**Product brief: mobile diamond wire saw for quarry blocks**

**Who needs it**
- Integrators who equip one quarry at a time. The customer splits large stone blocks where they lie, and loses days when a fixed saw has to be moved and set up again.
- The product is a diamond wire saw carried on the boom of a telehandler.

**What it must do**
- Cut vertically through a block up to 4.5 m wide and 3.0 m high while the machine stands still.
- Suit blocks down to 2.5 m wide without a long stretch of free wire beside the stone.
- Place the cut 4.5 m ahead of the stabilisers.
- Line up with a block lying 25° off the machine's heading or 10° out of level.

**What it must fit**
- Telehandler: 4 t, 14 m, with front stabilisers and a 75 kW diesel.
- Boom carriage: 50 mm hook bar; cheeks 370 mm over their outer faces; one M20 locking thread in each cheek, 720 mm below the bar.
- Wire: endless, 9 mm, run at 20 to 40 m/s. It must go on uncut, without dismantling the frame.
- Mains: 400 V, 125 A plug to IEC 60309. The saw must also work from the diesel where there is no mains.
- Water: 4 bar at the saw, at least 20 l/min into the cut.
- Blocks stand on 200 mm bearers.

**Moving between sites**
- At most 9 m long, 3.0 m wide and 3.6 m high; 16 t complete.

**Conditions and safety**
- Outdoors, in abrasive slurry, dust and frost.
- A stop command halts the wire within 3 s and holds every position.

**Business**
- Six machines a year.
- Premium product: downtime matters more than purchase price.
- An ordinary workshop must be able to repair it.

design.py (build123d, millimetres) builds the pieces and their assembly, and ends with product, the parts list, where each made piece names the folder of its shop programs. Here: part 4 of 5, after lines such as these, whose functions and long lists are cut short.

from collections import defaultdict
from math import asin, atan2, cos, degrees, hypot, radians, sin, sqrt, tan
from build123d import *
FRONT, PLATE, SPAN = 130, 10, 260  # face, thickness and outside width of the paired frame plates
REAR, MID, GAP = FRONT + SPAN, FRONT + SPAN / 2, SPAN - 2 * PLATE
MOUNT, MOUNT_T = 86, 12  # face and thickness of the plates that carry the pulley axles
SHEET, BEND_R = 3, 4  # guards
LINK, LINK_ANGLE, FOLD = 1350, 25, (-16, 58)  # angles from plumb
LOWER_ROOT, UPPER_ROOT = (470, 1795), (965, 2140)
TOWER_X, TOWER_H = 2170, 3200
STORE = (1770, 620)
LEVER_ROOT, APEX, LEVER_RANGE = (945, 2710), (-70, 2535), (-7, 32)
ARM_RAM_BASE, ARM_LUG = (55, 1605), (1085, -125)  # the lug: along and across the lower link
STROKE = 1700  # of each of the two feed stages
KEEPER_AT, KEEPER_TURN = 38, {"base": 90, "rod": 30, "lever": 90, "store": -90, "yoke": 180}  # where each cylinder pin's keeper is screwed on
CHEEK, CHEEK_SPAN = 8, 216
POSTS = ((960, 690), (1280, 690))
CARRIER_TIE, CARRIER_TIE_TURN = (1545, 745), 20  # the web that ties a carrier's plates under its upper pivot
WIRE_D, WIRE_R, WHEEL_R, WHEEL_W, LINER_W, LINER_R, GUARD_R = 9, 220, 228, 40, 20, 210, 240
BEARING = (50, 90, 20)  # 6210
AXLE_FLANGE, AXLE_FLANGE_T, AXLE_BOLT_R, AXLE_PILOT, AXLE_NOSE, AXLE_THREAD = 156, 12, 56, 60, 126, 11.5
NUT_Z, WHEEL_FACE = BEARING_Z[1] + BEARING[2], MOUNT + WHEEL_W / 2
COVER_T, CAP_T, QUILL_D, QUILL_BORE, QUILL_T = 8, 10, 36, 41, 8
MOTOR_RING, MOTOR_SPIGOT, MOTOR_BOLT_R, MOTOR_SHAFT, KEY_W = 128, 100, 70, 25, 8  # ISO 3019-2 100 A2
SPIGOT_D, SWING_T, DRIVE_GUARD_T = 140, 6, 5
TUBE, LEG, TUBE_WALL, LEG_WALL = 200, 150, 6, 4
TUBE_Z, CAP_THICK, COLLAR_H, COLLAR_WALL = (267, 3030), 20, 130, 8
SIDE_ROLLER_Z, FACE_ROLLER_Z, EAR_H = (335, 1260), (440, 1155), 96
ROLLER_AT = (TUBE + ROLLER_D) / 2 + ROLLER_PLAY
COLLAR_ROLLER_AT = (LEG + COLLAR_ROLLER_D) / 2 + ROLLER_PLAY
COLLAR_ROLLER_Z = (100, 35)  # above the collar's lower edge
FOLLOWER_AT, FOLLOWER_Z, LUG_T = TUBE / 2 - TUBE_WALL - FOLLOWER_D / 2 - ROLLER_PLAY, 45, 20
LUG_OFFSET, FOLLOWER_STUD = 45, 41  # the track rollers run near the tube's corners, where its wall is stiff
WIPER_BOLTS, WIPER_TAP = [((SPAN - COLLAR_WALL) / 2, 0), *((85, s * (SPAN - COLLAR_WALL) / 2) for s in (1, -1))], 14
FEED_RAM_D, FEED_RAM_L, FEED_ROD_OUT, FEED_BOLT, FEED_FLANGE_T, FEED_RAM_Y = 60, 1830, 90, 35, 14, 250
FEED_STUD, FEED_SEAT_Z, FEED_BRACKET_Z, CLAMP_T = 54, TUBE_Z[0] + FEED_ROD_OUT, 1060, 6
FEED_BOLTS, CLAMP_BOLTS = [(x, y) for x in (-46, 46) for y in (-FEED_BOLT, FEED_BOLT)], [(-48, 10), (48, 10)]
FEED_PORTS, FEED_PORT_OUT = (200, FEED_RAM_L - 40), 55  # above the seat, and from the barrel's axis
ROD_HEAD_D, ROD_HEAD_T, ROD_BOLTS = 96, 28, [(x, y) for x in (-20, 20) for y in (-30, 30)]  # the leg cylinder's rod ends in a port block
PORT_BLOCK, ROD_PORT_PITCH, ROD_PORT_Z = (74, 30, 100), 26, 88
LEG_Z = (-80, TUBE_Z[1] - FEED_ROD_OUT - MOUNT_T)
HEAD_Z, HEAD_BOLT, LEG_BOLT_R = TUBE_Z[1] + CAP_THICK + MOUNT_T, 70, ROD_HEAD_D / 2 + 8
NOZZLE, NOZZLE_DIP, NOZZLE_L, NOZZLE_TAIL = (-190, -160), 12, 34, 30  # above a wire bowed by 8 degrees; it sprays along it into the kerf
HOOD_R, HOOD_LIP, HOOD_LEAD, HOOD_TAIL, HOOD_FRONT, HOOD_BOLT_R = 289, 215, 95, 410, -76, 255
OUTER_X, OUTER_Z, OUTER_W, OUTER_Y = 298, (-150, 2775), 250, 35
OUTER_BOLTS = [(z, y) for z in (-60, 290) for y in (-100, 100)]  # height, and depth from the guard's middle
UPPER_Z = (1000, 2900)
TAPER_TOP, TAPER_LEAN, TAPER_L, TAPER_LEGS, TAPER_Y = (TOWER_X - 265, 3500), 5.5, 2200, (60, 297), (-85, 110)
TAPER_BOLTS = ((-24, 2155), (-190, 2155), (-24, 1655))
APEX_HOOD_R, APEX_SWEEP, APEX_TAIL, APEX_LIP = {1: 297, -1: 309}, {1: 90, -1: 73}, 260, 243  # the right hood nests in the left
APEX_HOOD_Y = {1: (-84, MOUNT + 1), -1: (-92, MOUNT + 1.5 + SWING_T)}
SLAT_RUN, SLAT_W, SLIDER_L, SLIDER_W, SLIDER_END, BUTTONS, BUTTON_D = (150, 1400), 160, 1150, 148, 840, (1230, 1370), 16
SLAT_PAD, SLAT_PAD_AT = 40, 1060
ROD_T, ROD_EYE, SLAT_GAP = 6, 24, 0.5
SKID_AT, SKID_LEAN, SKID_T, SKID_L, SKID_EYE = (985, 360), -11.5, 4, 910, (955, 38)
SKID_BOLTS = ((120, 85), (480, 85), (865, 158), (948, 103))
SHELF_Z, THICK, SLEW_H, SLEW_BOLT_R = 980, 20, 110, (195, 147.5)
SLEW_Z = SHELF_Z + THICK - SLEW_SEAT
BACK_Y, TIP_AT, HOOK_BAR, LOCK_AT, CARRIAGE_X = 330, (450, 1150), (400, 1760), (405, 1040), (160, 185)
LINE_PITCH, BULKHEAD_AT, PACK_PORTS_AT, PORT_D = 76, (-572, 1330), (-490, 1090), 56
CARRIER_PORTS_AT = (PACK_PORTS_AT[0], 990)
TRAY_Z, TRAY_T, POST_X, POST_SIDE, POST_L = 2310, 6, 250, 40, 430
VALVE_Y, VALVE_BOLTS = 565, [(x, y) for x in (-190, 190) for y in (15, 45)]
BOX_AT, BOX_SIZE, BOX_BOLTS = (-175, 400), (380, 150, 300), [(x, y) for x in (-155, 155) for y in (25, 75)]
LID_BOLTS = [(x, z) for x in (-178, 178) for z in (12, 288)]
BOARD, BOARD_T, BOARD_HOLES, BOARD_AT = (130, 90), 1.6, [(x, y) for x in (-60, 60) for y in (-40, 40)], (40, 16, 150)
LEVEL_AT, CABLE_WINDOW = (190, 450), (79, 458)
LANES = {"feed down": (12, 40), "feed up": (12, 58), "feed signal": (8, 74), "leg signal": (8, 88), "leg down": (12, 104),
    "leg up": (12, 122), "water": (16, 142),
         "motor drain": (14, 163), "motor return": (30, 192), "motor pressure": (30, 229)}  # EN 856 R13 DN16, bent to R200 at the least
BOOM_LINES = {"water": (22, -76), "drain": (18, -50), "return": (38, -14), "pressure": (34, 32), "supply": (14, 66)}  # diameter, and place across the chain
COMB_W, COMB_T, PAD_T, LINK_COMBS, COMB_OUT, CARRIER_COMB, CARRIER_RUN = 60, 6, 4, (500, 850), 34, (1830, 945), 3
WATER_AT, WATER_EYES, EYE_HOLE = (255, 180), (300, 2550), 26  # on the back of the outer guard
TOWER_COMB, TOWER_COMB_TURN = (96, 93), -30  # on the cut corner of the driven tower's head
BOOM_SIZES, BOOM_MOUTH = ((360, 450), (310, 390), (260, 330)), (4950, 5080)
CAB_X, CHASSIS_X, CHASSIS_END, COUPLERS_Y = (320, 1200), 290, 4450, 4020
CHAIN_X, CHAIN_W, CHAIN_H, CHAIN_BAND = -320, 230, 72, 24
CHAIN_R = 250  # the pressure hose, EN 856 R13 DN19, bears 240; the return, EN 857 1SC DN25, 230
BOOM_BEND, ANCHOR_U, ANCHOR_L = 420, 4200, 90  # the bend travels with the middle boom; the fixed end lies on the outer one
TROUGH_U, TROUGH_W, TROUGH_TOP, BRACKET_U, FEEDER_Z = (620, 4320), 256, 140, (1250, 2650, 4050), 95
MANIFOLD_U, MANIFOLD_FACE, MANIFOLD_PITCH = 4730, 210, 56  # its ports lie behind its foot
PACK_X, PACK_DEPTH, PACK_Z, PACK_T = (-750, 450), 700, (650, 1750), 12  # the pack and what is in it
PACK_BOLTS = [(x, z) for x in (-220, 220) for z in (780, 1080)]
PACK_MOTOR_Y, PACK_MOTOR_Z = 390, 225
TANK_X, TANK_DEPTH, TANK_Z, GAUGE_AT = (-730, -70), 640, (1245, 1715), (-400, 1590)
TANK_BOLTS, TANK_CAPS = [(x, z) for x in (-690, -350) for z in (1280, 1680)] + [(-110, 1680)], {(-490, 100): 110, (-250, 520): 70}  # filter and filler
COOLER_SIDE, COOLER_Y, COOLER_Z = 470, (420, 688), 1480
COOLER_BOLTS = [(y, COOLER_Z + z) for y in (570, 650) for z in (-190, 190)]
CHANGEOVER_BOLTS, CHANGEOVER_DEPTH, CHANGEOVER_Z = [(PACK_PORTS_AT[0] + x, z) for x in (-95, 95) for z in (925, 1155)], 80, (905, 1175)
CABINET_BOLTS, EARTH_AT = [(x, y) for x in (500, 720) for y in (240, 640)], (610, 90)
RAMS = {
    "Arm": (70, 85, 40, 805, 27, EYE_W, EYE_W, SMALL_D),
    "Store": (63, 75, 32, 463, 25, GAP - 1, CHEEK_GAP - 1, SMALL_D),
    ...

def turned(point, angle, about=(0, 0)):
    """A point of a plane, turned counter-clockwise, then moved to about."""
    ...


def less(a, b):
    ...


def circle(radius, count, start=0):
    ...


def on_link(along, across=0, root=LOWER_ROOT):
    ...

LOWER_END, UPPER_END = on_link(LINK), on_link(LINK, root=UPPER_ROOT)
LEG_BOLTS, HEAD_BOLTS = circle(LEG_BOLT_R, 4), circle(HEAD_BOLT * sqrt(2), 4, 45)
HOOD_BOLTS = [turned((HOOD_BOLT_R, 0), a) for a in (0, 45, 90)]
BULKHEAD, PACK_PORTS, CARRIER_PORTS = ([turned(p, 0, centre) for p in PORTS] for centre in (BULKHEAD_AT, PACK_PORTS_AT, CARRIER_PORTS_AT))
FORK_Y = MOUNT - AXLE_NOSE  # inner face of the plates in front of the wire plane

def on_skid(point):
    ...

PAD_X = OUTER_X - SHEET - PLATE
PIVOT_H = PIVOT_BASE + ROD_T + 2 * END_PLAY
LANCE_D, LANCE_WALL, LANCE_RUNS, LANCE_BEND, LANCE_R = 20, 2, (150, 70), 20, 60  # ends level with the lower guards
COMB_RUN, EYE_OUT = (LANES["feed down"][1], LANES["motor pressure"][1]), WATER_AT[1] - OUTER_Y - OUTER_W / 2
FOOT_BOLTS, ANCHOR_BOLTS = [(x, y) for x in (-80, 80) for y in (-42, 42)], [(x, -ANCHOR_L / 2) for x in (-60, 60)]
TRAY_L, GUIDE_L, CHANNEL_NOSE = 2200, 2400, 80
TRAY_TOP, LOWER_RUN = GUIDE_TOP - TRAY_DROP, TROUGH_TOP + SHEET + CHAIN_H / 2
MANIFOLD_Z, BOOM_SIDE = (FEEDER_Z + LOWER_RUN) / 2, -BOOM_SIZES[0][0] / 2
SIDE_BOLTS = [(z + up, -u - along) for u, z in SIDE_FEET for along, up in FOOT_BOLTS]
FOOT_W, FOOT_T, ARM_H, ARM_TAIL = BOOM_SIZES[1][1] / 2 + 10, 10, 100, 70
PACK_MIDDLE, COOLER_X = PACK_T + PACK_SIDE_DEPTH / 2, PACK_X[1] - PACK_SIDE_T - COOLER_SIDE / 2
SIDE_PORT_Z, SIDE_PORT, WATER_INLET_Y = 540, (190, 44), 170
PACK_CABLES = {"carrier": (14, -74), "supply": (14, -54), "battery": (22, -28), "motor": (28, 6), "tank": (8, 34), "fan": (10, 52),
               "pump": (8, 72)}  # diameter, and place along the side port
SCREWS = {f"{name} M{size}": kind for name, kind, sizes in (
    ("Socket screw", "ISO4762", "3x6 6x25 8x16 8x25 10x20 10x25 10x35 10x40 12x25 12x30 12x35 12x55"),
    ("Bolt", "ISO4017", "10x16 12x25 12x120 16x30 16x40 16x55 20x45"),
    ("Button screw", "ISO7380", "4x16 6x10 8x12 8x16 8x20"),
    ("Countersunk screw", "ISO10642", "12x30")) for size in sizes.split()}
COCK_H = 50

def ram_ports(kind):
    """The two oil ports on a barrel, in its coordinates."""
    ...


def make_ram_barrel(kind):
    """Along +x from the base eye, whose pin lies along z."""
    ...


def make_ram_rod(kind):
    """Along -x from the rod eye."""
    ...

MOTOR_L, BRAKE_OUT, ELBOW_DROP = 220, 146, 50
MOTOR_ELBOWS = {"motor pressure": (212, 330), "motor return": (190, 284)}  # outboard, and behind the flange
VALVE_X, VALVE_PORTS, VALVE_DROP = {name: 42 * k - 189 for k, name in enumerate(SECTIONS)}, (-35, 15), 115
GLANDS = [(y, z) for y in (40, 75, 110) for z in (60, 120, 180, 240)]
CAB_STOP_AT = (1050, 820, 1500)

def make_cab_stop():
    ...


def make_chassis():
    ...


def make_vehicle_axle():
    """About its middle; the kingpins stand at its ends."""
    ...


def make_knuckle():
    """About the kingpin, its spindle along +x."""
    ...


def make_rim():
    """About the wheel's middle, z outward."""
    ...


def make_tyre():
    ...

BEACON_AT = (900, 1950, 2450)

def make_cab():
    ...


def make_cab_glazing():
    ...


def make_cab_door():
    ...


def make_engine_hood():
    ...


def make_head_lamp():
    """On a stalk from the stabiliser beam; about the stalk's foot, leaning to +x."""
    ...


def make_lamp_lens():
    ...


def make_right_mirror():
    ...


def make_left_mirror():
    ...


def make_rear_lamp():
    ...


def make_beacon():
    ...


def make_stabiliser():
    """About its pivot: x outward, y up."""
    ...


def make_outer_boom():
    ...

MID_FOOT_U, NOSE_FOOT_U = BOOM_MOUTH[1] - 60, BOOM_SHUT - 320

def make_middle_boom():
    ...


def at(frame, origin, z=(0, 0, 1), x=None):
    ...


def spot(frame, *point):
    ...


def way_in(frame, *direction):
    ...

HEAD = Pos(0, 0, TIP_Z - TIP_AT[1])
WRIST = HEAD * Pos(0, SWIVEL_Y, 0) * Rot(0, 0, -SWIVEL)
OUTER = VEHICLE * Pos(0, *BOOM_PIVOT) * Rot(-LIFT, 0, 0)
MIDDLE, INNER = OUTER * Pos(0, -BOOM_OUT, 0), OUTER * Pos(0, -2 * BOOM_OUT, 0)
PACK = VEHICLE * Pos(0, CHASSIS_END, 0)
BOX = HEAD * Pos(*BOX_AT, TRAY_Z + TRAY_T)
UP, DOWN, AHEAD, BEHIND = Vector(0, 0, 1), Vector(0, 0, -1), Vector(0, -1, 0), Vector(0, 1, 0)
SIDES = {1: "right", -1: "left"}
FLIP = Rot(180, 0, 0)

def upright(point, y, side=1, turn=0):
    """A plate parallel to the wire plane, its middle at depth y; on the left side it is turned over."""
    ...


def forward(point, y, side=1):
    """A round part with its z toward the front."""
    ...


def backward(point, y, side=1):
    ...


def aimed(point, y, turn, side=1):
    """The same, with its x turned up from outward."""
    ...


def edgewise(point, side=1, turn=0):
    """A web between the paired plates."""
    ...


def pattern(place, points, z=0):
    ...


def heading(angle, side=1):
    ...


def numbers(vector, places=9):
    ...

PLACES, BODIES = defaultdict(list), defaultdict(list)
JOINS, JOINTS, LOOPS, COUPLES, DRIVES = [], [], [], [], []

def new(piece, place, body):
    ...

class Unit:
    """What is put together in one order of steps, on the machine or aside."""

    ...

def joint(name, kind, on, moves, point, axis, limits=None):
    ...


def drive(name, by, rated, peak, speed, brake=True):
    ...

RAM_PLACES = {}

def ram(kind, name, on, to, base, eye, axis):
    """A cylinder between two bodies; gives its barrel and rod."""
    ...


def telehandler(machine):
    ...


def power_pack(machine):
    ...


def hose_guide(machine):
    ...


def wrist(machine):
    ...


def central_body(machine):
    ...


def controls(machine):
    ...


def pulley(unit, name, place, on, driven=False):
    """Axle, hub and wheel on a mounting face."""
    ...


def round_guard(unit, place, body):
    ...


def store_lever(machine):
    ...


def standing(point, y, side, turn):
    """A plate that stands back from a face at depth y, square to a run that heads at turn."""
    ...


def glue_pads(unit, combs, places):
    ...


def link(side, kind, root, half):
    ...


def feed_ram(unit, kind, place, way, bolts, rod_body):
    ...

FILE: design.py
def tower(side):
    """The outer tube with the leg inside it."""
    hand, axis = SIDES[side], HEAD * Pos(side * TOWER_X, MID, 0)
    leg = Unit(f"{hand} leg", f"{hand} leg")
    tube = leg.put("Leg tube", axis * Pos(0, 0, LEG_Z[0]))
    cap = leg.put("Leg cap", axis * Pos(0, 0, LEG_Z[1] + MOUNT_T / 2), weld=tube)
    deck = axis * Pos(0, 0, LEG_Z[1] + MOUNT_T)
    lugs = [at(deck * Rot(0, 0, a), (FOLLOWER_AT, -LUG_OFFSET, 0), (0, -1, 0), (1, 0, 0)) for a in (0, 90, 180, 270)]
    leg.put("Follower lug", lugs, UP, weld=cap)
    box = leg.put("Foot box", forward((TOWER_X, 0), MID - LEG / 2, side), weld=tube)
    foot = leg.put("Foot plate", upright((TOWER_X, 0), MOUNT + MOUNT_T / 2, side), AHEAD, weld=box)
    leg.put("Guard pad", at(HEAD, (side * (TOWER_X + PAD_X + PLATE / 2), OUTER_Y, 0), (side, 0, 0), (0, 0, 1)), weld=foot)
    nozzle = aimed(turned(NOZZLE, 0, (TOWER_X, 0)), MOUNT, 180 + NOZZLE_DIP, side)
    leg.put("Nozzle", nozzle)
    leg.put("Nut M16", nozzle * Pos(0, 0, -MOUNT_T) * FLIP)
    drive(f"{hand} leg feed", feed_ram(leg, "Leg", deck, UP * (FEED_RAM_L + 100), LEG_BOLTS, f"{hand} tower"), 18000, 24000, 30)
    for lug in lugs:
        leg.put("Track roller", lug * Pos(0, FOLLOWER_Z, LUG_T / 2))
        leg.put("Track roller nut", lug * Pos(0, FOLLOWER_Z, -LUG_T / 2) * FLIP, [way_in(lug, 0, 0, -1) * 25, UP * 80])
    outer = Unit(f"{hand} tower", f"{hand} tower")
    tube = outer.put("Tower tube", axis * Pos(0, 0, TUBE_Z[0]))
    outer.put("Tower cap", axis * Pos(0, 0, TUBE_Z[1] + CAP_THICK / 2), weld=tube)
    flange = outer.put("Collar flange", axis * Pos(0, 0, TUBE_Z[0] - THICK / 2), DOWN, weld=tube)
    collar = axis * Pos(0, 0, TUBE_Z[0] - THICK - COLLAR_H)
    walls = outer.put("Collar", collar, DOWN, weld=flange)
    outer.take(leg, DOWN * 3200)
    outer.put("Socket screw M10x35", pattern(axis, ROD_BOLTS, TUBE_Z[1] + CAP_THICK))
    for s in (1, -1):
        outer.roller("Collar roller", collar, (s * COLLAR_ROLLER_AT, 0, COLLAR_ROLLER_Z[0]), (0, -1, 0), COLLAR_WALL, DOWN, walls)
    for s in (1, -1):
        outer.roller("Collar roller", collar, (0, s * COLLAR_ROLLER_AT, COLLAR_ROLLER_Z[1]), (1, 0, 0), COLLAR_WALL,
                     [DOWN * 68, Vector(-side * 400, 0, 0)], walls)
    for s in (1, -1):
        half = at(collar, (0, 0, 0), (0, 0, -1), (s, 0, 0))
        way = [DOWN * 15, Vector(s * 100, 0, 0), BEHIND * 400]
        outer.put("Leg wiper", half, way)
        outer.put("Wiper frame", half * Pos(0, 0, PAD_T), way)
        outer.put("Button screw M4x16", pattern(half, WIPER_BOLTS, PAD_T + SHEET), DOWN * 400)
    joint(f"{hand} leg feed", "slide", outer.body, leg.body, collar.position, DOWN, (0, STROKE))
    return outer


def tower_head(unit, side):
    hand, driven = SIDES[side], side < 0
    body, axis, top = f"{hand} tower", HEAD * Pos(side * TOWER_X, MID, HEAD_Z), (TOWER_X, TOWER_H)
    head = Unit(f"{hand} tower head", body)
    base = head.put("Head base", axis * Pos(0, 0, -MOUNT_T / 2))
    plate = head.put("Head plate", upright(top, MOUNT + MOUNT_T / 2, side), UP, weld=base)
    head.put("Head gusset", [at(axis, (s * 104, MOUNT + MOUNT_T - MID, 0), (1, 0, 0), (0, 1, 0)) for s in (1, -1)], UP, weld=base + plate)
    if driven:
        head.put("Motor ring", backward(top, MOUNT + MOUNT_T, side), weld=plate)
        places = [axis * Pos(side * TOWER_COMB[0], TOWER_COMB[1], -MOUNT_T / 2) * Rot(0, 0, side * TOWER_COMB_TURN)]
        glue_pads(head, head.put("Hose comb", places, BEHIND, weld=base), places)
    unit.take(head, UP)
    unit.put("Socket screw M12x25", pattern(axis, HEAD_BOLTS), body=body)
    name, place = "drive pulley" if driven else "right top pulley", forward(top, MOUNT, side)
    pulley(unit, name, place, body, driven)
    if driven:
        flange = forward(top, MOUNT + MOUNT_T + MOTOR_RING, side)
        unit.put("Jaw coupling", place, BEHIND, name)
        motor = [new("Wire motor", flange, body), new("Motor shaft", flange, name)]
        unit.step(motor, BEHIND)
        unit.put("Socket screw M12x35", [p * FLIP for p in pattern(flange, circle(MOTOR_BOLT_R, 2), -16)], body=body)
        drive(name, motor, 150, 185, 10400)
    else:
        round_guard(unit, place, body)
    hood, back = Unit(f"{hand} hood", body), MOUNT + MOUNT_T
    band = hood.put("Hood band", upright(top, (HOOD_FRONT + back) / 2, side))
    hood.put("Upper guard", upright((TOWER_X + HOOD_R, UPPER_Z[0]), 5, side), heading(180, side), weld=band)
    cheek = hood.put("Hood cheek", upright(top, HOOD_FRONT - SHEET / 2, side), AHEAD, weld=band)
    if driven:
        posts = hood.put("Guard post", [backward(turned(((HOOD_LIP + GUARD_R) / 2, 0), a, top), HOOD_FRONT, side) for a in (0, 45, 90)], weld=cheek)
        hood.put("Drive guard", upright(top, FORK_Y - DRIVE_GUARD_T / 2, side), BEHIND, weld=posts)
    hood.put("Hood cheek", upright(top, back + SHEET / 2, side), BEHIND, weld=band)
    unit.take(hood, heading(45, side))
    unit.put("Button screw M8x12", [backward(turned(p, 0, top), back + SHEET, side) for p in HOOD_BOLTS], body=body)


def carrier(side):
    """The frame at the links' ends, with its tower, leg and pulleys."""
    hand = SIDES[side]
    unit, axis = Unit(f"{hand} carrier", f"{hand} carrier"), HEAD * Pos(side * TOWER_X, MID, 0)
    rear = unit.put("Carrier back", upright((0, 0), REAR - PLATE / 2, side), AHEAD)
    webs = unit.put("Carrier floor", edgewise(on_skid((465, 45)), side, SKID_LEAN), AHEAD, weld=rear)
    webs += unit.put("Carrier floor", edgewise(CARRIER_TIE, side, CARRIER_TIE_TURN), AHEAD, weld=rear)
    webs += unit.put("Carrier roof", edgewise((1835, 1178), side, 32.5), AHEAD, weld=rear)
    webs += unit.put("Carrier wall", [edgewise((TOWER_X + s * 111, 798), side, 90) for s in (1, -1)], AHEAD, weld=rear)
    front = unit.put("Carrier plate", upright((0, 0), FRONT + PLATE / 2, side), AHEAD, weld=webs)
    low, high = ([at(axis, (s * (SPAN - PLATE) / 2, 0, z), (1, 0, 0), (0, 1, 0)) for s in (side, -side)] for z in FACE_ROLLER_Z)
    upper = [unit.put(piece, place, AHEAD, weld=front + rear)[0] for piece, place in zip(("Roller ear", "Inner roller ear"), high)]
    ears = [unit.put(piece, place, BEHIND, weld=front + rear)[0] for piece, place in zip(("Feed ear", "Inner feed ear"), low)]
    unit.put("Feed seat", axis * Pos(0, FEED_RAM_Y, FEED_SEAT_Z + THICK / 2), DOWN, weld=rear + ears)
    unit.put("Feed bracket", axis * Pos(0, FEED_RAM_Y, FEED_BRACKET_Z), BEHIND, weld=rear)
    unit.put("Guard neck", upright((0, 0), (FRONT + TAPER_Y[1]) / 2, side), AHEAD, weld=front)
    places = [standing(CARRIER_COMB, REAR, side, CARRIER_RUN)]
    glue_pads(unit, unit.put("Hose comb", places, BEHIND, weld=rear), places)
    for s in (1, -1):
        for z, way in zip(SIDE_ROLLER_Z, (DOWN, UP)):
            unit.roller("Guide roller", axis, (s * ROLLER_AT, 0, z), (0, -1, 0), PLATE, way, rear)
        for z, ear in zip(FACE_ROLLER_Z, (ears[1], upper[1])):
            unit.roller("Guide roller", axis, (0, s * ROLLER_AT, z), (side, 0, 0), PLATE, BEHIND * s, [ear])
    unit.put("Skid", upright(SKID_AT, MID, side, SKID_LEAN - 90), heading(SKID_LEAN - 90, side))
    for facing, y in ((forward, FRONT - SKID_T), (backward, REAR + SKID_T)):
        unit.put("Bolt M10x16", [facing(on_skid(p), y, side) for p in SKID_BOLTS])
    ram_seat = axis * Pos(0, FEED_RAM_Y, FEED_SEAT_Z) * Rot(0, 0, 90 - 90 * side) * FLIP
    drive(f"{hand} feed", feed_ram(unit, "Feed", ram_seat, BEHIND, FEED_BOLTS, f"{hand} tower"), 18000, 24000, 30)
    clamp = axis * Pos(0, FEED_RAM_Y, FEED_BRACKET_Z + MOUNT_T / 2)
    unit.put("Feed clamp", clamp, BEHIND)
    unit.put("Socket screw M8x16", pattern(clamp, CLAMP_BOLTS, CLAMP_T))
    joint(f"{hand} feed", "slide", unit.body, f"{hand} tower", spot(axis, 0, 0, SIDE_ROLLER_Z[0]), DOWN, (0, STROKE))
    unit.take(tower(side), DOWN * 2900)
    unit.put("Locknut M24", ram_seat * Pos(0, 0, FEED_ROD_OUT + THICK), body=f"{hand} tower")
    tower_head(unit, side)
    leg, place = f"{hand} leg", forward((TOWER_X, 0), MOUNT, side)
    pulley(unit, f"{hand} lower pulley", place, leg)
    round_guard(unit, place, leg)
    guard = Unit(f"{hand} outer guard", leg)
    channel = guard.put("Outer guard", upright((TOWER_X + OUTER_X, 0), OUTER_Y, side))
    places = [standing((TOWER_X + WATER_AT[0], z), OUTER_Y + OUTER_W / 2, side, 90) for z in WATER_EYES]
    for eye, place in zip(guard.put("Hose eye", places, BEHIND, weld=channel), places):
        guard.put("Grommet", place * Pos(0, EYE_OUT, 0), way_in(place, 0, 0, 1) * 30, snap=[eye])
    unit.take(guard, heading(0, side))
    outside = at(HEAD, (side * (TOWER_X + OUTER_X), OUTER_Y, 0), (side, 0, 0), (0, 0, 1))
    if side < 0:
        lance = Unit("lance", leg)
        plate = lance.put("Lance plate", outside * Pos(0, 0, SHEET / 2))
        mouth = at(HEAD, (side * (TOWER_X + OUTER_X + SHEET + LANCE_D / 2), OUTER_Y, 0), (0, 0, 1), (side, 0, 0))
        lance.put("Lance cock", mouth, crimp=lance.put("Water lance", mouth, heading(0, side), weld=plate))
        unit.take(lance, heading(0, side))
        unit.put("Button screw M8x16", pattern(outside, OUTER_BOLTS[:2], SHEET), body=leg)
    unit.put("Button screw M8x12", pattern(outside, OUTER_BOLTS[2 if side < 0 else 0:]), body=leg)
    return unit


def arm(machine, side):
    hand, axis, down = SIDES[side], AHEAD * side, heading(LINK_ANGLE - 90, side)
    lower, upper, end = f"{hand} lower link", f"{hand} upper link", f"{hand} carrier"
    for kind, root, half in (("upper", UPPER_ROOT, 47), ("lower", LOWER_ROOT, 58)):
        machine.take(link(side, kind, root, half), down)
        machine.main_pin(root, side)
    joint(f"{hand} arm", "hinge", "body", lower, forward(LOWER_ROOT, MID, side).position, axis, [a - LINK_ANGLE for a in FOLD])
    joint(upper, "hinge", "body", upper, forward(UPPER_ROOT, MID, side).position, axis)
    joint(end, "hinge", lower, end, forward(LOWER_END, MID, side).position, axis)
    LOOPS.append({"between": [upper, end], "at": numbers(forward(UPPER_END, MID, side).position), "axis": numbers(axis)})
    machine.take(carrier(side), down)
    for point in (LOWER_END, UPPER_END):
        machine.main_pin(point, side, end)
    y, lug = (MOUNT + FORK_Y) / 2, on_link(*ARM_LUG)
    cylinder = ram("Arm", f"{hand} arm ram", "body", lower, forward(ARM_RAM_BASE, y, side).position, forward(lug, y, side).position, AHEAD)
    machine.cylinder("Arm", cylinder, [DOWN * 140, AHEAD * 300])
    drive(f"{hand} arm", cylinder, 20000, 26000, 5)
    machine.pin("Base pin", aimed(ARM_RAM_BASE, FORK_Y - COVER_T, KEEPER_TURN["base"], side), BEHIND * 500)
    machine.body, place = lower, forward(STORE, MOUNT, side)
    machine.pin("Rod pin", aimed(lug, FORK_Y - COVER_T, KEEPER_TURN["rod"], side), keeper="Rod keeper")
    pulley(machine, f"{hand} store pulley", place, lower)
    machine.put("Store cover", upright((0, 0), FORK_Y - COVER_T / 2, side), AHEAD)
    machine.put("Bolt M16x30", [forward(p, FORK_Y - COVER_T, side) for p in POSTS])
    machine.put("Rod pivot", place * Pos(0, 0, AXLE_NOSE + COVER_T))
    guard, taper = Unit(f"{hand} taper guard", end), upright(TAPER_TOP, sum(TAPER_Y) / 2, side, 180 - TAPER_LEAN)
    bolts = [turned(point, 180 - TAPER_LEAN, TAPER_TOP) for point in TAPER_BOLTS]
    back = guard.put("Taper back", upright(TAPER_TOP, TAPER_Y[1] - SHEET / 2, side, 180 - TAPER_LEAN))
    guard.put("Weld nut M10", [forward(point, TAPER_Y[1] - SHEET, side) for point in bolts], weld=back)
    channel = guard.put(f"{hand.capitalize()} taper guard", taper, AHEAD, weld=back)
    guard.put("Taper cap", taper * Pos(-77, -SHEET / 2, 0) * Rot(90, 0, 0), UP, weld=back + channel)
    machine.take(guard, heading(180, side) * 250)
    machine.put("Socket screw M10x35", [backward(point, FRONT, side) for point in bolts], body=end)
    machine.body = "body"


def slope_of(side):
    """The apex as seen from that side, the turn of the slat's frame, and the free length of wire along it."""
    apex = side * APEX[0], APEX[1]
    dx, dz = less(STORE, apex)
    length = sqrt(dx ** 2 + dz ** 2 - (2 * WIRE_R) ** 2)
    return apex, degrees(atan2(dz, dx) - atan2(-length, 2 * WIRE_R)), length


def slat(side):
    hand, (apex, turn, length), radius, (front, back) = SIDES[side], slope_of(side), APEX_HOOD_R[side], APEX_HOOD_Y[side]
    unit, inward = Unit(f"{hand} slat", f"{hand} slat"), heading(turn + 180, side)

    def along(x, y, depth=0):
        return upright(turned((x, y), turn, apex), depth, side, turn)

    band = unit.put(f"{hand.capitalize()} apex band", along(0, 0, (front + back) / 2))
    upper = unit.put("Upper slat", along(radius, 0), inward, weld=band)
    unit.put(f"{hand.capitalize()} swing plate", along(0, 0, back + SWING_T / 2), BEHIND, weld=band)
    unit.put(f"{hand.capitalize()} apex cheek", along(0, 0, front - SHEET / 2), AHEAD, weld=band)
    slider = Unit(f"{hand} slider", f"{hand} slider")
    channel = slider.put("Lower slat", along(radius - SHEET - SLAT_GAP, SLIDER_END - length))
    slider.put("Slat rod", along(2 * WIRE_R, -length, SHEET + ROD_T / 2 - SLIDER_W / 2), heading(turn - 90, side), weld=channel)
    slider.put("Slat pad", along(radius - 40, SLIDER_END - length + SLAT_PAD / 2 + 5, -(SLIDER_W + PAD_T) / 2), AHEAD, glue=channel)
    unit.put("Slat pad", along(radius - 40, -SLAT_PAD_AT, -(SLAT_W + PAD_T) / 2), AHEAD, glue=upper)
    unit.take(slider, inward)
    unit.put("Slat button", [at(along(radius - SHEET, -s), (0, 0, 0), (-1, 0, 0)) for s in BUTTONS])
    unit.put("Button screw M8x12", [at(along(radius, -s), (0, 0, 0), (1, 0, 0)) for s in BUTTONS])
    joint(unit.body, "hinge", "lever", unit.body, along(0, 0, back + SWING_T / 2).position, AHEAD)
    joint(slider.body, "slide", unit.body, slider.body, along(radius - SHEET, -BUTTONS[0]).position, heading(turn - 90, side))
    LOOPS.append({"between": [slider.body, f"{hand} lower link"],
        "at": numbers(along(2 * WIRE_R, -length, SHEET + ROD_T / 2 - SLIDER_W / 2).position), "axis": numbers(AHEAD)})
    return unit


def apex(machine):
    both = slat(-1)
    both.take(slat(1), heading(slope_of(1)[1] - 90))
    machine.take(both, AHEAD)
    for side, hand in SIDES.items():
        seat = forward(STORE, FORK_Y - COVER_T - PIVOT_H, side)
        machine.put("Large washer M12", seat, body=f"{hand} lower link")
        machine.put("Socket screw M12x55", seat * Pos(0, 0, 3), body=f"{hand} lower link")
    pulley(machine, "apex pulley", forward(APEX, MOUNT), "lever")
    round_guard(machine, forward(APEX, MOUNT), "lever")


def assemble():
    machine = Unit("machine", "chassis")
    for stage in (telehandler, power_pack, hose_guide, wrist, central_body, controls, store_lever):
        stage(machine)
    for side in SIDES:
        arm(machine, side)
    apex(machine)
    return machine.steps


def copies(piece, shape):
    return [shape.moved(place) for place in PLACES[piece]]


# ================================================================ Wire, hoses and cables

CABLES = []  # their fittings and plugs are left off


def diamond_wire():
    """One loop, counter-clockwise as seen from the front; it wraps the two store pulleys the other way, and turns the six idlers."""
    wheels = [("left leg", (-TOWER_X, 0), 1), ("right leg", (TOWER_X, 0), 1), ("right tower", (TOWER_X, TOWER_H), 1), ("right lower link", STORE, -1),
              ("lever", APEX, 1), ("left lower link", (-STORE[0], STORE[1]), -1), ("left tower", (-TOWER_X, TOWER_H), 1)]
    leaving = []
    for (_, a, turn_a), (_, b, turn_b) in zip(wheels, wheels[1:] + wheels[:1]):
        dx, dz = less(b, a)
        leaving.append(degrees(atan2(dz, dx) - asin((turn_b - turn_a) * WIRE_R / hypot(dx, dz))))
    through = []
    for k, (body, centre, turn) in enumerate(wheels):
        wrap = turn * (leaving[k] - leaving[k - 1]) % 360
        count = int(wrap / 25) + 1
        for n in range(count + 1):
            course = leaving[k - 1] + turn * wrap * n / count
            through.append([body, numbers(forward(turned((0, -turn * WIRE_R), course, centre), 0).position, 1), numbers(heading(course), 4)])
    CABLES.append({"d": WIRE_D, "finish": "dark grey steel", "through": through + through[:1]})  # its beads are left off


def lay(diameter, *corners, finish="black rubber", widest=None):
    """A hose or cable through corners (body, point), each rounded as widely as there is room, up to widest or eight diameters."""
    points = [point for _, point in corners]
    ways = [(b - a).normalized() for a, b in zip(points, points[1:])]
    halves = [0] + [tan(radians(a.get_angle(b)) / 2) for a, b in zip(ways, ways[1:])] + [0]
    room = [0.98 * (b - a).length / max(s + t, 1e-6) for a, b, s, t in zip(points, points[1:], halves, halves[1:])]
    through = [(corners[0][0], points[0], ways[0])]
    for k, (body, point) in enumerate(corners[1:-1], 1):
        radius, before, after = min(widest or 8 * diameter, room[k - 1], room[k]), ways[k - 1], ways[k]
        reach, sag = radius * halves[k], radius * (hypot(1, halves[k]) - 1)
        crown = [(body, point + (after - before).normalized() * sag, (after + before).normalized())] if halves[k] > 0.45 else []
        through += [(body, point - before * reach, before), *crown, (body, point + after * reach, after)] if reach > 1 else [(body, point, after)]
    through.append((corners[-1][0], points[-1], ways[-1]))
    CABLES.append({"d": diameter, "finish": finish, "through": [[body, numbers(point, 1), numbers(way, 4)] for body, point, way in through]})


def on(body, *points, frame=HEAD, side=1):
    return [(body, spot(frame, side * x, y, z)) for x, y, z in points]


def from_valve(section, port, drop):
    """Out of one of a section's two ports, and down to the first corner."""
    x, y = VALVE_X[section], VALVE_Y + VALVE_PORTS[port]
    return on("body", (x, y, TRAY_Z - VALVE_DROP), (x, y, TRAY_Z - VALVE_DROP - drop))


PLUGS = {"supply": (42, 37), "valves": (14, 37), "body": (-14, 37), "right": (-42, 37), "left": (-42, -37)}  # on the board: across and up
CIRCUITS = {"inclinometer": "body", "left arm": "left", "left feed signal": "left", "left leg signal": "left", "right arm": "right", "store": "body",
    "right feed signal": "right",
            "right leg signal": "right", "tilt": "body", "swivel": "body", "valves": "valves", "supply": "supply"}  # gland by gland


def from_box(circuit, drop=None):
    """From its plug on the board out of its gland; then down through the tray's window, or back over the tray's edge."""
    k, (across, up) = list(CIRCUITS).index(circuit), PLUGS[CIRCUITS[circuit]]
    (y, z), x, top, turn = GLANDS[k], BOARD_AT[0] + across, BOARD_AT[2] + up, BOX_SIZE[0] / 2 + 50 + 11 * (k % 4)
    inside = [(x, BOARD_AT[1] + 14, top), (x, max(y, 75), top), (130, y, z), (BOX_SIZE[0] / 2 + 22, y, z), (turn + 10 * (k // 8) * (k % 4), y, z)]
    return on("body", *inside, *([(turn, y, -drop)] if drop else [(inside[-1][0], 345, z)] if k >= 8 else []), frame=BOX)


def to_ram(name, kind, port, rise, run=40):
    """Into the side of a cylinder's valve; port 2 is the plug of its transducer."""
    (x, _, top), frame = ram_ports(kind)[min(port, 1)], RAM_PLACES[name]
    up = 1 if way_in(frame, 0, 1, 0).Z * rise > 0 else -1
    x, level = x - 20 * (port == 2), top - 6
    return on(f"{name} barrel", (x - run, up * (20 + abs(rise)), level), (x, up * 20, level), frame=frame)


def pack_lines():
    """Cables from the cabinet, and the carrier's oil hoses; between pump, changeover valve, cooler and tank the oil runs in steel pipes, but for the pump's suction hose."""
    def run(diameter, *points, finish="black rubber"):
        lay(diameter, *on("chassis", *points, frame=PACK), finish=finish)

    def cable(name, x, *points):
        diameter, along = PACK_CABLES[name]
        run(diameter, (465, PACK_MIDDLE + along, port_z), (x, PACK_MIDDLE + along, port_z), *points)

    port_z, pump_z, valve_y, couplers = PACK_Z[0] + SIDE_PORT_Z, PACK_Z[0] + PACK_MOTOR_Z, PACK_T + CHANGEOVER_DEPTH, COUPLERS_Y - CHASSIS_END
    (water, drain, back, pressure, supply), high, low = (x for x, _ in PACK_PORTS), PACK_PORTS_AT[1], CARRIER_PORTS_AT[1]
    cable("motor", 390, (290, PACK_MIDDLE, pump_z + 240), (220, PACK_MIDDLE, pump_z + 240))
    cable("pump", -300, (-450, PACK_MOTOR_Y + 120, port_z - 60), (-450, PACK_MOTOR_Y + 120, pump_z + 60))
    cable("fan", COOLER_X, (COOLER_X, COOLER_Y[0] + 25, COOLER_Z - 150), (COOLER_X, COOLER_Y[0] + 25, COOLER_Z - 70))
    cable("tank", -150, (-150, PACK_MIDDLE + PACK_CABLES["tank"][1], TANK_Z[0]))
    cable("battery", -700, (-700, 220, low), (water, 110, low), (water, couplers, low))
    cable("carrier", -270, (-270, 190, low + 40), (supply, 100, low), (supply, couplers, low))
    run(8, (-200, 60, TANK_Z[0]), (-200, 60, high + 60), (PACK_PORTS_AT[0] + 116, 60, high + 60))  # on from the tank's sensor to the valve's coil
    run(50, (-560, PACK_MOTOR_Y + 10, TANK_Z[0]), (-560, PACK_MOTOR_Y + 10, pump_z + 95))  # the pump's suction
    run(25, (pressure, PACK_MOTOR_Y, pump_z + 95), (pressure, PACK_MOTOR_Y, high), (pressure, valve_y, high), finish=ZINC)
    run(15, (drain, valve_y, high), (drain, 170, high), (drain, 170, TANK_Z[0]), finish=ZINC)
    x, y, half = COOLER_X - 200, COOLER_Y[1] - 140, 200
    run(28, (back, valve_y, high + 50), (back, 220, high + 50), (-100, 220, high + 50), (x, 220, COOLER_Z - half), (x, y, COOLER_Z - half), finish=ZINC)
    run(28, (x, y, COOLER_Z + half), (x + 30, 120, COOLER_Z + half), (TANK_X[1], 120, COOLER_Z + half), finish=ZINC)
    for x, name in zip((drain, back, pressure), ("drain", "return", "pressure")):  # the carrier's oil
        run(BOOM_LINES[name][0], (x, PACK_T, low), (x, couplers, low))
    x, y = EARTH_AT
    run(8, (x, 200, PACK_Z[0] + 60), (x, y + 55, PACK_Z[0] + 60), (x, y + 55, PACK_Z[0] + 4), (x, y + 7, PACK_Z[0] + 4), finish="#9bb52a plastic")  # earth


GUIDE_TAIL = NOSE_FOOT_U + CHANNEL_NOSE - GUIDE_L


def in_chain(across, out=0):
    """From the fixed anchor round the rolling bend to the moving one; out is the distance outside the chain's middle line."""
    x, low, high = CHAIN_X + across, LOWER_RUN - out, LOWER_RUN + 2 * CHAIN_R + out
    return (on("outer boom", (x, -ANCHOR_U, low), frame=OUTER) + on("middle boom", (x, out - BOOM_BEND, low), (x, out - BOOM_BEND, high), frame=MIDDLE)
            + on("inner boom", (x, -GUIDE_TAIL, high), frame=INNER))


def boom_lines():
    """From the pack past the boom's pivot to the manifold; from there through the energy chain to the nose, the adapter and the valves."""
    for side in SIDES:
        for out in (-CHAIN_BAND, 0, CHAIN_BAND):
            lay(CHAIN_BAND, *in_chain(side * (CHAIN_W - CHAIN_BAND) / 2, out), finish="blackened steel", widest=CHAIN_R + out)
    port_z, inlet_y, supply_y = PACK_Z[0] + SIDE_PORT_Z, PACK_MIDDLE + WATER_INLET_Y, PACK_MIDDLE + PACK_CABLES["supply"][1]
    for k, (name, (d, across)) in enumerate(BOOM_LINES.items()):
        (x, z), (hole_x, hole_z) = PACK_PORTS[k], BULKHEAD[k]
        lane, port, face = CHAIN_X + across, CHAIN_X + (k - 2) * MANIFOLD_PITCH, MANIFOLD_FACE - MANIFOLD_U
        source = {"water": [(PACK_X[0] + 34, inlet_y, port_z), (x, inlet_y, port_z), (x, 200, z)],
                  "supply": [(465, supply_y, port_z), (x, supply_y, port_z), (x, 150, z)]}.get(name, [])
        lay(d, *on("chassis", *source, (x, PACK_T, z), (x, -300, z), frame=PACK),
            *on("outer boom", *((at_x, y, FEEDER_Z) for at_x, y in ((x, 230), (x, -350), (lane, -1000), (lane, face + 330), (port, face + 60), (port, face))),
                frame=OUTER), widest=CHAIN_R)
        y, level = VALVE_Y + (28 if k % 2 else -28), TRAY_Z - (20 if k < 2 else 66)
        end = from_box(name)[::-1] if name == "supply" else on("body", (-420 - 95 * k, y, level), (-215, y, level))
        lay(d, *on("outer boom", (port, face, LOWER_RUN), (port, face + 35, LOWER_RUN), (lane, face + 195, LOWER_RUN), frame=OUTER), *in_chain(across),
            *on("inner boom", (lane, -NOSE_FOOT_U - 480, LOWER_RUN + 2 * CHAIN_R), frame=INNER),
            *on("carriage", (hole_x, 760, hole_z), (hole_x, BACK_Y + THICK, hole_z), (hole_x, BACK_Y - PAD_T, hole_z), (hole_x, 25 * k - 30, hole_z),
                (across - 290, 42 * k - 50, 1710), frame=WRIST), *end, widest=CHAIN_R)
    gap = -(BOOM_SIZES[1][1] + BOOM_SIZES[2][1]) / 4 + 5
    lay(12, *on("middle boom", (0, 160 - BOOM_MOUTH[1], gap), frame=MIDDLE), *on("inner boom", (0, -480, gap), frame=INNER),
        finish="blackened steel")  # the carrier's extension chain


def body_lines():
    """Two hoses and a signal cable to each cylinder on the body, and to the slew drive."""
    for port in (0, 1, 2):
        d, drop = (12, 8)[port // 2], 65 + 25 * port
        level = TRAY_Z - VALVE_DROP - drop
        for side, hand in SIDES.items():
            start = from_valve(f"{hand} arm", port, drop) if port < 2 else from_box(f"{hand} arm", VALVE_DROP + drop + TRAY_T)
            x = VALVE_X[f"{hand} arm"] + side * (28 - 14 * port)
            lay(d, *start, *on("body", (x, -26, level)), *to_ram(f"{hand} arm ram", "Arm", port if port == 2 else 1 - port, 70 - 10 * port, 70))
        start = from_valve("store", port, drop) if port < 2 else from_box("store", 150)
        lay(d, *start, *on("body", (VALVE_X["store"] + 20, 305 - 20 * port, level + 20), (480, 305 - 20 * port, 2230 - 15 * port)),
            *to_ram("store ram", "Store", port, -70)[1:])
        back = 720 - 25 * port
        start = from_valve("tilt", 1 - port, drop) + on("body", (VALVE_X["tilt"], back, level)) if port < 2 else from_box("tilt")
        lay(d, *start, *on("body", (200 + 25 * port, back, 1850)), *to_ram("tilt ram", "Tilt", port, 90))
        start = from_valve("swivel", 1 - port, drop) + on("body",
            (VALVE_X["swivel"], back + 90, level)) if port < 2 else from_box("swivel") + on("body", (0, 850, 2100))
        x = -300 + 45 * port
        lay(d, *start, *on("carriage", (x + 60, -20, 1600), (x, 235, 1350), (x, 235, SLEW_Z + 95), frame=WRIST))
    lay(8, *from_box("inclinometer"), *on("body", (LEVEL_AT[0] - 70, LEVEL_AT[1], TRAY_Z + 46), (LEVEL_AT[0] - 26, LEVEL_AT[1], TRAY_Z + 46)))
    lay(10, *from_box("valves"), *on("body", (VALVE_X["store"], 770, TRAY_Z + 60), (VALVE_X["store"], 770, TRAY_Z - 50),
        (VALVE_X["store"], VALVE_Y + 140, TRAY_Z - 50)))


def arm_lines(side):
    """Behind the upper link, over its two pivots, to the carrier; what goes on to the tower hangs in a loop, and passes outside the feed cylinder."""
    hand = SIDES[side]
    carrier_body, tower_body, leg_body = (f"{hand} {part}" for part in ("carrier", "tower", "leg"))
    ram_y, barrel_top, rod_z = MID + FEED_RAM_Y, FEED_SEAT_Z + FEED_RAM_L, TUBE_Z[1] + ROD_PORT_Z
    (low_port, high_port), flange = (FEED_SEAT_Z + z for z in FEED_PORTS), MOUNT + MOUNT_T + MOTOR_RING

    def at_tower(body, *points):
        return on(body, *((TOWER_X + x, y, z) for x, y, z in points), side=side)

    for k, (name, (d, out)) in enumerate(LANES.items()):
        if side > 0 and "motor" in name:
            continue
        lane, y = MID + CHEEK_SPAN / 2 + out, REAR + out
        if "signal" in name:
            start = from_box(f"{hand} {name}", 200 + 15 * k)
        elif name in ("water", "motor drain"):
            x, depth = side * 168, VALVE_Y + (50 if name == "water" else -10)
            start = on("body", (x, depth, TRAY_Z - 95), (x, depth, TRAY_Z - 270))
        else:
            section, port = name.split()
            start = from_valve(section if section == "motor" else f"{hand} {section}", port in ("up", "pressure"),
                {"motor": 240, "leg": 130, "feed": 150}[section])
        line = start + on("body", (620, lane, 1960) if name in MOTOR_ELBOWS else (480, max(lane, 450), 2030), side=side)
        line += on(f"{hand} upper link",
            *((x, lane, z) for x, z in (on_link(s, COMB_OUT, UPPER_ROOT) for s in (0, LINK_COMBS[1] + 60))), side=side)
        end = on_link(LINK, COMB_OUT, UPPER_ROOT)
        line += on(carrier_body, (end[0], y, end[1]), side=side)
        line += on(carrier_body, *((x, y, z) for x, z in (turned((run, 0), CARRIER_RUN, CARRIER_COMB) for run in (10, 90 + 3.5 * d))), side=side)
        if name == "feed up":
            line += at_tower(carrier_body, (-160, ram_y, low_port), (-FEED_PORT_OUT, ram_y, low_port))
        elif name == "feed down":
            line += at_tower(carrier_body, (-45, ram_y - 10, 1300), (-45, ram_y - 10, barrel_top - 330), (-150, ram_y, barrel_top - 180),
                (-150, ram_y, high_port), (-FEED_PORT_OUT, ram_y, high_port))
        elif name == "feed signal":
            line += at_tower(carrier_body, (-40, ram_y + 26, 1300), (-40, ram_y + 26, barrel_top - 100), (-70, ram_y + 26, barrel_top + 60),
                (0, ram_y, barrel_top + 60), (0, ram_y, barrel_top))
        elif name == "water":
            (x, y), crest, loop = WATER_AT, OUTER_Z[1] - 60, 730 if side < 0 else 640
            line += at_tower(carrier_body, (0, loop, 700), (x + 45, loop - 20, 700)) + at_tower(leg_body, (x, y + 110, 1500), (x, y + 110, crest),
                (x, y, crest), (x, y, -130), (NOZZLE[0], y + 30, NOZZLE[1]), (NOZZLE[0], MOUNT + NOZZLE_TAIL, NOZZLE[1]))
        else:
            x, y = turned((0, out), TOWER_COMB_TURN, (TOWER_COMB[0], MID + TOWER_COMB[1]))
            if name in MOTOR_ELBOWS:
                elbow_x, back = MOTOR_ELBOWS[name]
                top = [(elbow_x, flange + back, TOWER_H - ELBOW_DROP - 25), (elbow_x, flange + back, TOWER_H - ELBOW_DROP)]
            elif name == "motor drain":
                top = [(x, y, HEAD_Z + 30), (BRAKE_OUT + 85, flange + 170, TOWER_H), (BRAKE_OUT, flange + 150, TOWER_H)]
            else:
                rod_x = ROD_PORT_PITCH * (4 - k)
                top = [(x, y, rod_z), (rod_x, 380 + 30 * (k - 3), rod_z), (rod_x, MID + PORT_BLOCK[1] / 2 - 12, rod_z)]
            line += at_tower(carrier_body, *((x - 100 - 6 * d, y + 160 + 8 * d, z) for z in (750, 400)))
            line += at_tower(tower_body, (x + 30, y + 120, 400), (x + 30, y + 120, 1500), (x, y, HEAD_Z - 250), (x, y, HEAD_Z + 2), *top)
        lay(d, *line)
    if side < 0:
        (x, y), lance = WATER_AT, OUTER_X + SHEET + LANCE_D / 2
        lay(12, *at_tower(leg_body, (x, y, 220), (lance + 8, y, 180), (lance, OUTER_Y, 140), (lance, OUTER_Y, COCK_H)))
        lay(8, *at_tower(tower_body, (-PORT_BLOCK[0] / 2, MID, rod_z), (-85, MID, rod_z), (-95, flange + 150, rod_z + 20), (-95, flange + 150, TOWER_H),
            (-56, flange + 150, TOWER_H)))


def route_all():
    diamond_wire()
    pack_lines()
    boom_lines()
    body_lines()
    for side in SIDES:
        arm_lines(side)


# ================================================================ Product

S355, S235, CRMO, C45, BRONZE = "structural steel S355", "mild steel S235", "alloy steel 42CrMo4", "steel C45", "phosphor bronze"
RUBBER, STAINLESS, ALUMINIUM = "rubber NBR", "stainless steel 304", "aluminium 6061-T6"
WHITE, BLACK, DARK, ZINC = "#e4e6ea paint", "#17181a paint", "#2b2928 paint", "zinc steel"

MADE = {
    (S355, WHITE): """Adapter plate, Adapter hook, Adapter shelf, Adapter cheek, Prop socket, Prop plate, Prop, Prop foot, Yoke base, Yoke plate,
        Yoke gusset, Yoke web, Lug box, Nose cheek, Fork tube, Fork plate, Feed ear, Feed seat, Outer guard, Taper back, Pack wall, Pack floor,
        Drive guard, Trunnion, Thrust plate, Tilt sleeve, Body front, Body rear, Body saddle, Body keel, Nose box, Nose plate, Tilt lug,
        Cover boss, Tray post, Valve tray, Link boss, Upper cheek, Lower cheek, Link web, Standoff, Store frame, Store post, Store cover,
        Lever cheek, Lever web, Apex spigot, Carrier plate, Carrier floor, Carrier wall, Carrier roof, Roller ear, Feed bracket, Guard neck,
        Tower tube, Tower cap, Collar flange, Collar, Leg tube, Leg cap, Follower lug, Foot box, Foot plate, Guard pad, Head base, Head plate,
        Head gusset, Motor ring, Guard post, Tilt cheek, Body web, Carrier back, Inner roller ear, Inner feed ear, Feed clamp, Hook guide,
        Prop tongue, Adapter rib, Body stop""",
    (S235, WHITE): """Nose cover, Skid, Round guard, Hood band, Hood cheek, Upper guard, Right taper guard, Left taper guard, Taper cap,
        Right apex band, Left apex band, Right apex cheek, Left apex cheek, Right swing plate, Left swing plate, Upper slat, Lower slat, Slat rod,
        Hose comb, Hose eye, Hose trough, Hose tray, Tray stand, Guide stand, Guide foot, Pack side, Pack cover, Cover tab, Fork cap,
        Trough bracket, Guide arm""",
    (S355, DARK): "Pin keeper",
    (S235, BLACK): "Hose guide",
    (CRMO, "blackened steel"): "Main pin, Roller pin, Store pin, Lever pin, Base pin, Rod pin, Yoke pin",
    (CRMO, ZINC): "Idler axle, Drive axle, Quill shaft",
    (C45, ZINC): "Hub, Inner spacer, Outer spacer",
    (C45, BLACK): "Hub cap",
    (BRONZE, "bronze"): "Link bush, Tilt bush, Slat button, Rod pivot",
    (ALUMINIUM, "aluminium"): "Wheel, Seal cap",
    (STAINLESS, "stainless steel"): "Water lance, Lance plate, Axle shim, Hook shim, Wiper frame",
    (RUBBER, "black rubber"): "Comb pad, Port pad, Bulkhead pad, Bracket pad, Slat pad, Leg wiper",
    ("FR4", "green"): "Controller board",
}


def show():
    """Open the arms, align the head, lower it, cut down through the block with the wire running, and withdraw."""
    def wire(turns):
        return {name: 360 * turns * (-1 if "store" in name else 1) for name in BODIES if name.endswith("pulley")}

    def feed(stroke):
        return {f"{hand} {stage}": stroke for hand in SIDES.values() for stage in ("feed", "leg feed")}

    def width(fold, lever):
        return {"left arm": fold, "right arm": fold, "wire store": lever}

    return [{"move": width(-30, 9.2) | {"swivel": -22, "side tilt": 8, "boom lift": 8, "tip": -8, "telescope": -500}, "seconds": 1.2},
            {"move": width(10, 0.7) | {"swivel": 0, "side tilt": 0, "boom lift": 4, "tip": -4, "telescope": 0}, "seconds": 1.2},
            {"move": wire(4) | feed(1500) | {"side tilt": 0}, "seconds": 2.4, "steady": True},
            {"move": width(0, 0) | wire(5) | feed(0) | {"side tilt": 0, "boom lift": 0, "tip": 0}, "seconds": 1.2}]


def tapped(d, pitch, plane, points, depth):
    return [{"male": False, "d": d, "pitch": pitch, "from": numbers(spot(plane.location, x, y, 0)),
        "to": numbers(spot(plane.location, x, y, -depth))} for x, y in points]


def stud(d, pitch, z0, z1):
    return [{"male": True, "d": d, "pitch": pitch, "from": [0, 0, z0], "to": [0, 0, z1]}]


def bought(name, finish, kilograms, material="steel", threads=None):
    return {"bought": name, "finish": finish, "material": material, "grams": round(kilograms * 1000), **({"threads": threads} if threads else {})}


def pieces():
    table = {name.strip(): {"folder": name.strip().lower().replace(" ", "_"), "material": material, "finish": finish}
        for (material, finish), names in MADE.items() for name in names.split(",")}
    table["Rod keeper"] = table["Pin keeper"] | {"finish": WHITE}
    table |= {name: {"bought": f"{kind} {name.split()[-1]}"} for name, kind in SCREWS.items()}
    handler = "telehandler 4 t x 14 m with stabilisers, diesel 75 kW, hydraulic cylinders at 250 bar, rear oil couplers, CAN remote interface with stop input"
    for name, finish, kilograms, *more in [
            ("Chassis", WHITE, 4240, "steel", tapped(20, 2.5, Plane.ZX.offset(CHASSIS_END), [(z, x) for x, z in PACK_BOLTS], 40)),
                ("Cab", BLACK, 430, "steel", tapped(10, 1.5, Plane.XY.offset(BEACON_AT[2]), [BEACON_AT[:2]], 19)
                 + tapped(22, 1.5, Plane.XY.offset(CAB_STOP_AT[2]), [CAB_STOP_AT[:2]], 24)),
                ("Cab stop", "#c0281e plastic", 0.1, "PA6", stud(22, 1.5, -20, 0)),
                ("Cab glazing", "#9fd8c0 clear", 60, "glass"),
            ("Cab door", "#b9b8b4 paint", 35), ("Engine hood", "#55585c paint", 1050), ("Right mirror", BLACK, 6), ("Left mirror", BLACK, 3),
                ("Beacon", "#f08a1c plastic", 0.5, "PC", stud(10, 1.5, -15, 0)),
            ("Head lamp", BLACK, 4), ("Lamp lens", "white plastic", 0.2, "PC"), ("Rear lamp", BLACK, 5), ("Vehicle axle", DARK, 300),
                ("Knuckle", DARK, 85), ("Rim", "#9a9ca3 paint", 50), ("Tyre", "black rubber", 95, "rubber"),
            ("Stabiliser", BLACK, 130), ("Stabiliser barrel", BLACK, 34), ("Stabiliser rod", "chrome", 24), ("Level barrel", BLACK, 18),
                ("Level rod", "chrome", 8),
            ("Outer boom", WHITE, 760, "steel", tapped(10, 1.5, Plane.ZY.offset(-BOOM_SIDE), SIDE_BOLTS, 14)),
            ("Middle boom", DARK, 500, "steel", tapped(10, 1.5, Plane.XY.offset(FOOT_W), [(x, y - MID_FOOT_U) for x, y in FOOT_BOLTS], 20)),
            ("Inner boom", DARK, 480, "steel", tapped(10, 1.5, Plane.XY.offset(FOOT_W), [(x, y - NOSE_FOOT_U) for x, y in FOOT_BOLTS], 20)),
            ("Carriage", DARK, 90, "steel", tapped(20, 2.5, Plane.YZ.offset(CARRIAGE_X[1]), [LOCK_AT], 25) + tapped(20, 2.5,
                Plane.ZY.offset(CARRIAGE_X[1]), [LOCK_AT[::-1]], 25)),
            ("Lift barrel", BLACK, 140), ("Lift rod", "chrome", 115), ("Telescope barrel", BLACK, 115), ("Telescope rod", "chrome", 90),
                ("Tip barrel", DARK, 36), ("Tip rod", "chrome", 17)]:
        table[name] = bought(handler, finish, kilograms, *more)
    holding = "counterbalance valve"
    yielding = "solenoid lock valve 24 V 1 A on both ports, shut without current, cushioned ends, CAN pressure transducer"
    for kind, stroke, barrel, rod, ports in (("Arm", 560, 16, 9, holding), ("Store", 100, 10, 4, yielding), ("Tilt", 180, 10, 4, holding)):
        name = f"hydraulic cylinder {RAMS[kind][0]}/{RAMS[kind][2]} x {stroke}, 210 bar, with {ports} and CAN stroke transducer 24 V"
        port = tapped(8, 1, Plane.ZX.offset(RAMS[kind][4]), [(0, 0)], 8)
        table |= {f"{kind} barrel": bought(name, WHITE, barrel, threads=port), f"{kind} rod": bought(name, "chrome", rod, threads=port)}
    feed = "hydraulic cylinder 50/32 x 1700, 210 bar, head flange, with holding valve and CAN stroke transducer 24 V"
    leg = "hydraulic cylinder 50/32 x 1700, 210 bar, fed through its hollow rod, port block with holding valve and CAN stroke transducer 24 V"
    slew = "slew drive 14 inch, two worms 85:1 of 10 kNm each, hydraulic motors piped in parallel, CAN encoder 24 V"
    motor = "hydraulic piston motor 45 cm3, 280 bar, ISO 3019-2 100 A2, with flanged brake and anti-cavitation valve and speed sensor 24 V"
    cabinet = ("switch cabinet 400 V 125 A: inlet, main switch, residual-current breaker, fuses, soft starter, contactors for pump and fan, "
               "safety relay with a contact delayed by 3 s, "
               "24 V 10 A supply, 12 to 24 V converter, radio receiver and its remote")
    bearing, box, under = "ball bearing 6210-2RS C3 50x90x20", "enclosure 380 x 300 x 160 IP66 with glands", Plane.YX
    return table | {
        "Feed barrel": bought(feed, WHITE, 15), "Feed rod": bought(feed, "chrome", 9, threads=stud(24, 3, FEED_ROD_OUT + FEED_STUD, FEED_ROD_OUT)),
        "Leg barrel": bought(leg, WHITE, 14),
        "Leg rod": bought(leg, "chrome", 12, threads=tapped(10, 1.5, Plane.XY.offset(FEED_ROD_OUT), ROD_BOLTS, 20)),
        "Jaw coupling": bought("jaw coupling size 38, 325 Nm, spider 98 Shore A, keyed bores 30 and 25 with set screws", "steel", 2.2),
        "Quill key": bought("parallel key DIN 6885 A 8x7x36", "steel", 0.015),
        "Eye bush": bought("plain bush ISO 4379 25x32x40, bronze, with grease grooves", "bronze", 0.11, "bronze"),
        "Slew housing": bought(slew, DARK, 78, threads=tapped(16, 2, under, circle(SLEW_BOLT_R[0], 8, 22.5), 26)),
        "Slew ring": bought(slew, DARK, 24, threads=tapped(16, 2, Plane.XY.offset(SLEW_H), circle(SLEW_BOLT_R[1], 8, 22.5), 26)),
        "Wire motor": bought(motor, DARK, 24), "Motor shaft": bought(motor, "steel", 1),
        "Valve block": bought("proportional valve block, 10 sections, CAN 24 V 4 A, with enabling valve, water valve, load-pressure transducer, "
            "and a pressure-reducing section with accumulator 0.75 l", DARK, 42,
            threads=tapped(8, 1.25, Plane.XY, VALVE_BOLTS, 14)),
        "Control box": bought(box, "#d5d7d6 paint", 6, "aluminium", tapped(8, 1.25, under, [(y, x) for x, y in BOX_BOLTS], 13) + tapped(6, 1,
            Plane.ZX.offset(BOX_SIZE[1]), [(z, x) for x, z in LID_BOLTS], 18)
                              + tapped(3, 0.5, Plane.ZX.offset(BOARD_AT[1]), [(BOARD_AT[2] + z, BOARD_AT[0] + x) for x, z in BOARD_HOLES], 7)),
        "Box lid": bought(box, "#d5d7d6 paint", 2, "aluminium"),
        "Inclinometer": bought("two-axis inclination sensor, CAN, 24 V 0.05 A", "#9a9ca3 paint", 0.4, "aluminium"),
        "Manifold": bought("hose bulkhead block, 5 ways at 56 pitch, with unions", ZINC, 19),
        "Chain anchor": bought("steel energy chain 230 x 72, R250, 6.5 m, self-supporting to 4 m, with two end brackets", "blackened steel", 4,
            threads=tapped(8, 1.25, under, [(y, x) for x, y in ANCHOR_BOLTS], 12)),
        "Pack motor": bought("motor-pump unit 400 V 45 kW, piston pump 71 cm3 with electronic load sensing on CAN, on a base frame", "#56606b paint", 350),
        "Oil tank": bought("hydraulic tank 160 l with return filter, filler, gauge and CAN level and temperature sensor, filled", "#9a9ca3 paint", 180,
            threads=tapped(12, 1.75, Plane.XZ, TANK_BOLTS, 20)),
        "Oil cooler": bought("air-blast oil cooler 0.4 kW/K with fan 400 V 370 W", DARK, 26, "aluminium",
            tapped(10, 1.5, Plane.YZ.offset(COOLER_X + COOLER_SIDE / 2), COOLER_BOLTS, 18)),
        "Changeover valve": bought("hydraulic changeover valve 9/2, 120 l/min, 315 bar, coil 24 V 1.2 A", DARK, 28,
            threads=tapped(12, 1.75, Plane.XZ, CHANGEOVER_BOLTS, 20)),
        "Radio remote": bought(cabinet, "#e8b417 plastic", 1.8, "PA6"),
        "Switch cabinet": bought(cabinet, "#d5d7d6 paint", 75, threads=tapped(12, 1.75, under, [(y, x) for x, y in CABINET_BOLTS], 20)),
        "Stop button": bought(cabinet, "#c0281e plastic", 0.1, "PA6"),
        "Bearing outer": bought(bearing, "steel", 0.28), "Bearing inner": bought(bearing, "steel", 0.18),
        "Shaft seal": bought("shaft seal 60x80x8 NBR", "black rubber", 0.03, "rubber NBR"),
        "Nose seal": bought("shaft seal 45x62x8 NBR with dust lip", "black rubber", 0.02, "rubber NBR"),
        "Bearing nut": bought("locknut KM10 M50x1.5, self-locking", "steel", 0.14,
            threads=tapped(BEARING[0], 1.5, Plane.XY.offset(NUT_Z + 11), [(0, 0)], 11)),
        "Liner": bought("wire saw pulley liner ring 395 x 20, stretched to 420, cast polyurethane rubber 92 Shore A", "black rubber", 0.45, "rubber"),
        "Guide roller": bought("support roller 100 x 239, bore 25, cast-nylon tread on a steel core, sealed bearings", "#9a9ca3 paint", 5),
        "Collar roller": bought("support roller 40 x 243, bore 25, sealed needle bearings", "steel", 1.4),
        "Track roller": bought("stud track roller KRE52 with eccentric collar, M20x1.5", "steel", 0.45, threads=stud(20, 1.5, -FOLLOWER_STUD, -LUG_T - 4)),
        "Track roller nut": bought("prevailing-torque nut M20x1.5 with captive washer", ZINC, 0.08,
            threads=tapped(20, 1.5, Plane.XY.offset(20), [(0, 0)], 16)),
        "Roller nut": bought("prevailing-torque nut M16 with captive washer", ZINC, 0.05, threads=tapped(16, 2, Plane.XY.offset(18), [(0, 0)], 15)),
        "Weld nut M10": bought("weld nut DIN 929 M10", "steel", 0.012, threads=tapped(10, 1.5, Plane.XY.offset(8), [(0, 0)], 8)),
        "Link buffer": bought("rubber buffer 40 x 40", "black rubber", 0.06, RUBBER),
        "Lance cock": bought("mini ball valve DN8, press end 20 and hose tail", "stainless steel", 0.12, STAINLESS),
        "Grommet": bought("grommet, bore 16, for a 26 hole in 6 mm plate", "black rubber", 0.008, RUBBER),
        "Nozzle": bought("elbow water nozzle, jet 4 mm, bulkhead thread M16", "brass", 0.22, "brass", stud(16, 2, -NOZZLE_TAIL, 0)),
        "Water inlet": bought("claw coupling with bulkhead thread M24", "brass", 0.3, "brass", stud(24, 3, -34, 0)),
        "Grease nipple": bought("grease nipple DIN 71412 M8x1", ZINC, 0.006, threads=stud(8, 1, -6, 0)),
        "Large washer M12": bought("washer DIN 9021 M12", ZINC, 0.022),
        "Locknut M20": bought("full-height nylon-insert nut ISO 7040 M20", ZINC, 0.07, threads=tapped(20, 2.5, Plane.XY.offset(17), [(0, 0)], 17)),
        "Locknut M24": bought("full-height nylon-insert nut ISO 7040 M24", ZINC, 0.12, threads=tapped(24, 3, Plane.XY.offset(20), [(0, 0)], 20)),
        "Locknut M12": {"bought": "ISO7040 M12"}, "Locknut M16": {"bought": "ISO7040 M16"},
        "Nut M16": {"bought": "ISO4032 M16"}, "Nut M24": {"bought": "ISO4032 M24"},
    }


if __name__ == "__main__":
    order = assemble()
    route_all()
    assembly = Compound(children=[
        *copies("Chassis", make_chassis()),  # Chassis
        *copies("Cab", make_cab()),  # Cab
        *copies("Cab glazing", make_cab_glazing()),  # Cab glazing
        *copies("Cab door", make_cab_door()),  # Cab door
        *copies("Engine hood", make_engine_hood()),  # Engine hood
        *copies("Right mirror", make_right_mirror()),  # Right mirror
        *copies("Left mirror", make_left_mirror()),  # Left mirror
        *copies("Beacon", make_beacon()),  # Beacon
        *copies("Cab stop", make_cab_stop()),  # Cab stop
        *copies("Vehicle axle", make_vehicle_axle()),  # Vehicle axle
        *copies("Level barrel", make_ram_barrel("Level")),  # Level barrel
        *copies("Level rod", make_ram_rod("Level")),  # Level rod
        *copies("Knuckle", make_knuckle()),  # Knuckle
        *copies("Rim", make_rim()),  # Rim
        *copies("Tyre", make_tyre()),  # Tyre
        *copies("Stabiliser barrel", make_ram_barrel("Stabiliser")),  # Stabiliser barrel
        *copies("Stabiliser rod", make_ram_rod("Stabiliser")),  # Stabiliser rod
        *copies("Stabiliser", make_stabiliser()),  # Stabiliser
        *copies("Head lamp", make_head_lamp()),  # Head lamp
        *copies("Lamp lens", make_lamp_lens()),  # Lamp lens
        *copies("Rear lamp", make_rear_lamp()),  # Rear lamp
        *copies("Outer boom", make_outer_boom()),  # Outer boom
        *copies("Middle boom", make_middle_boom()),  # Middle boom
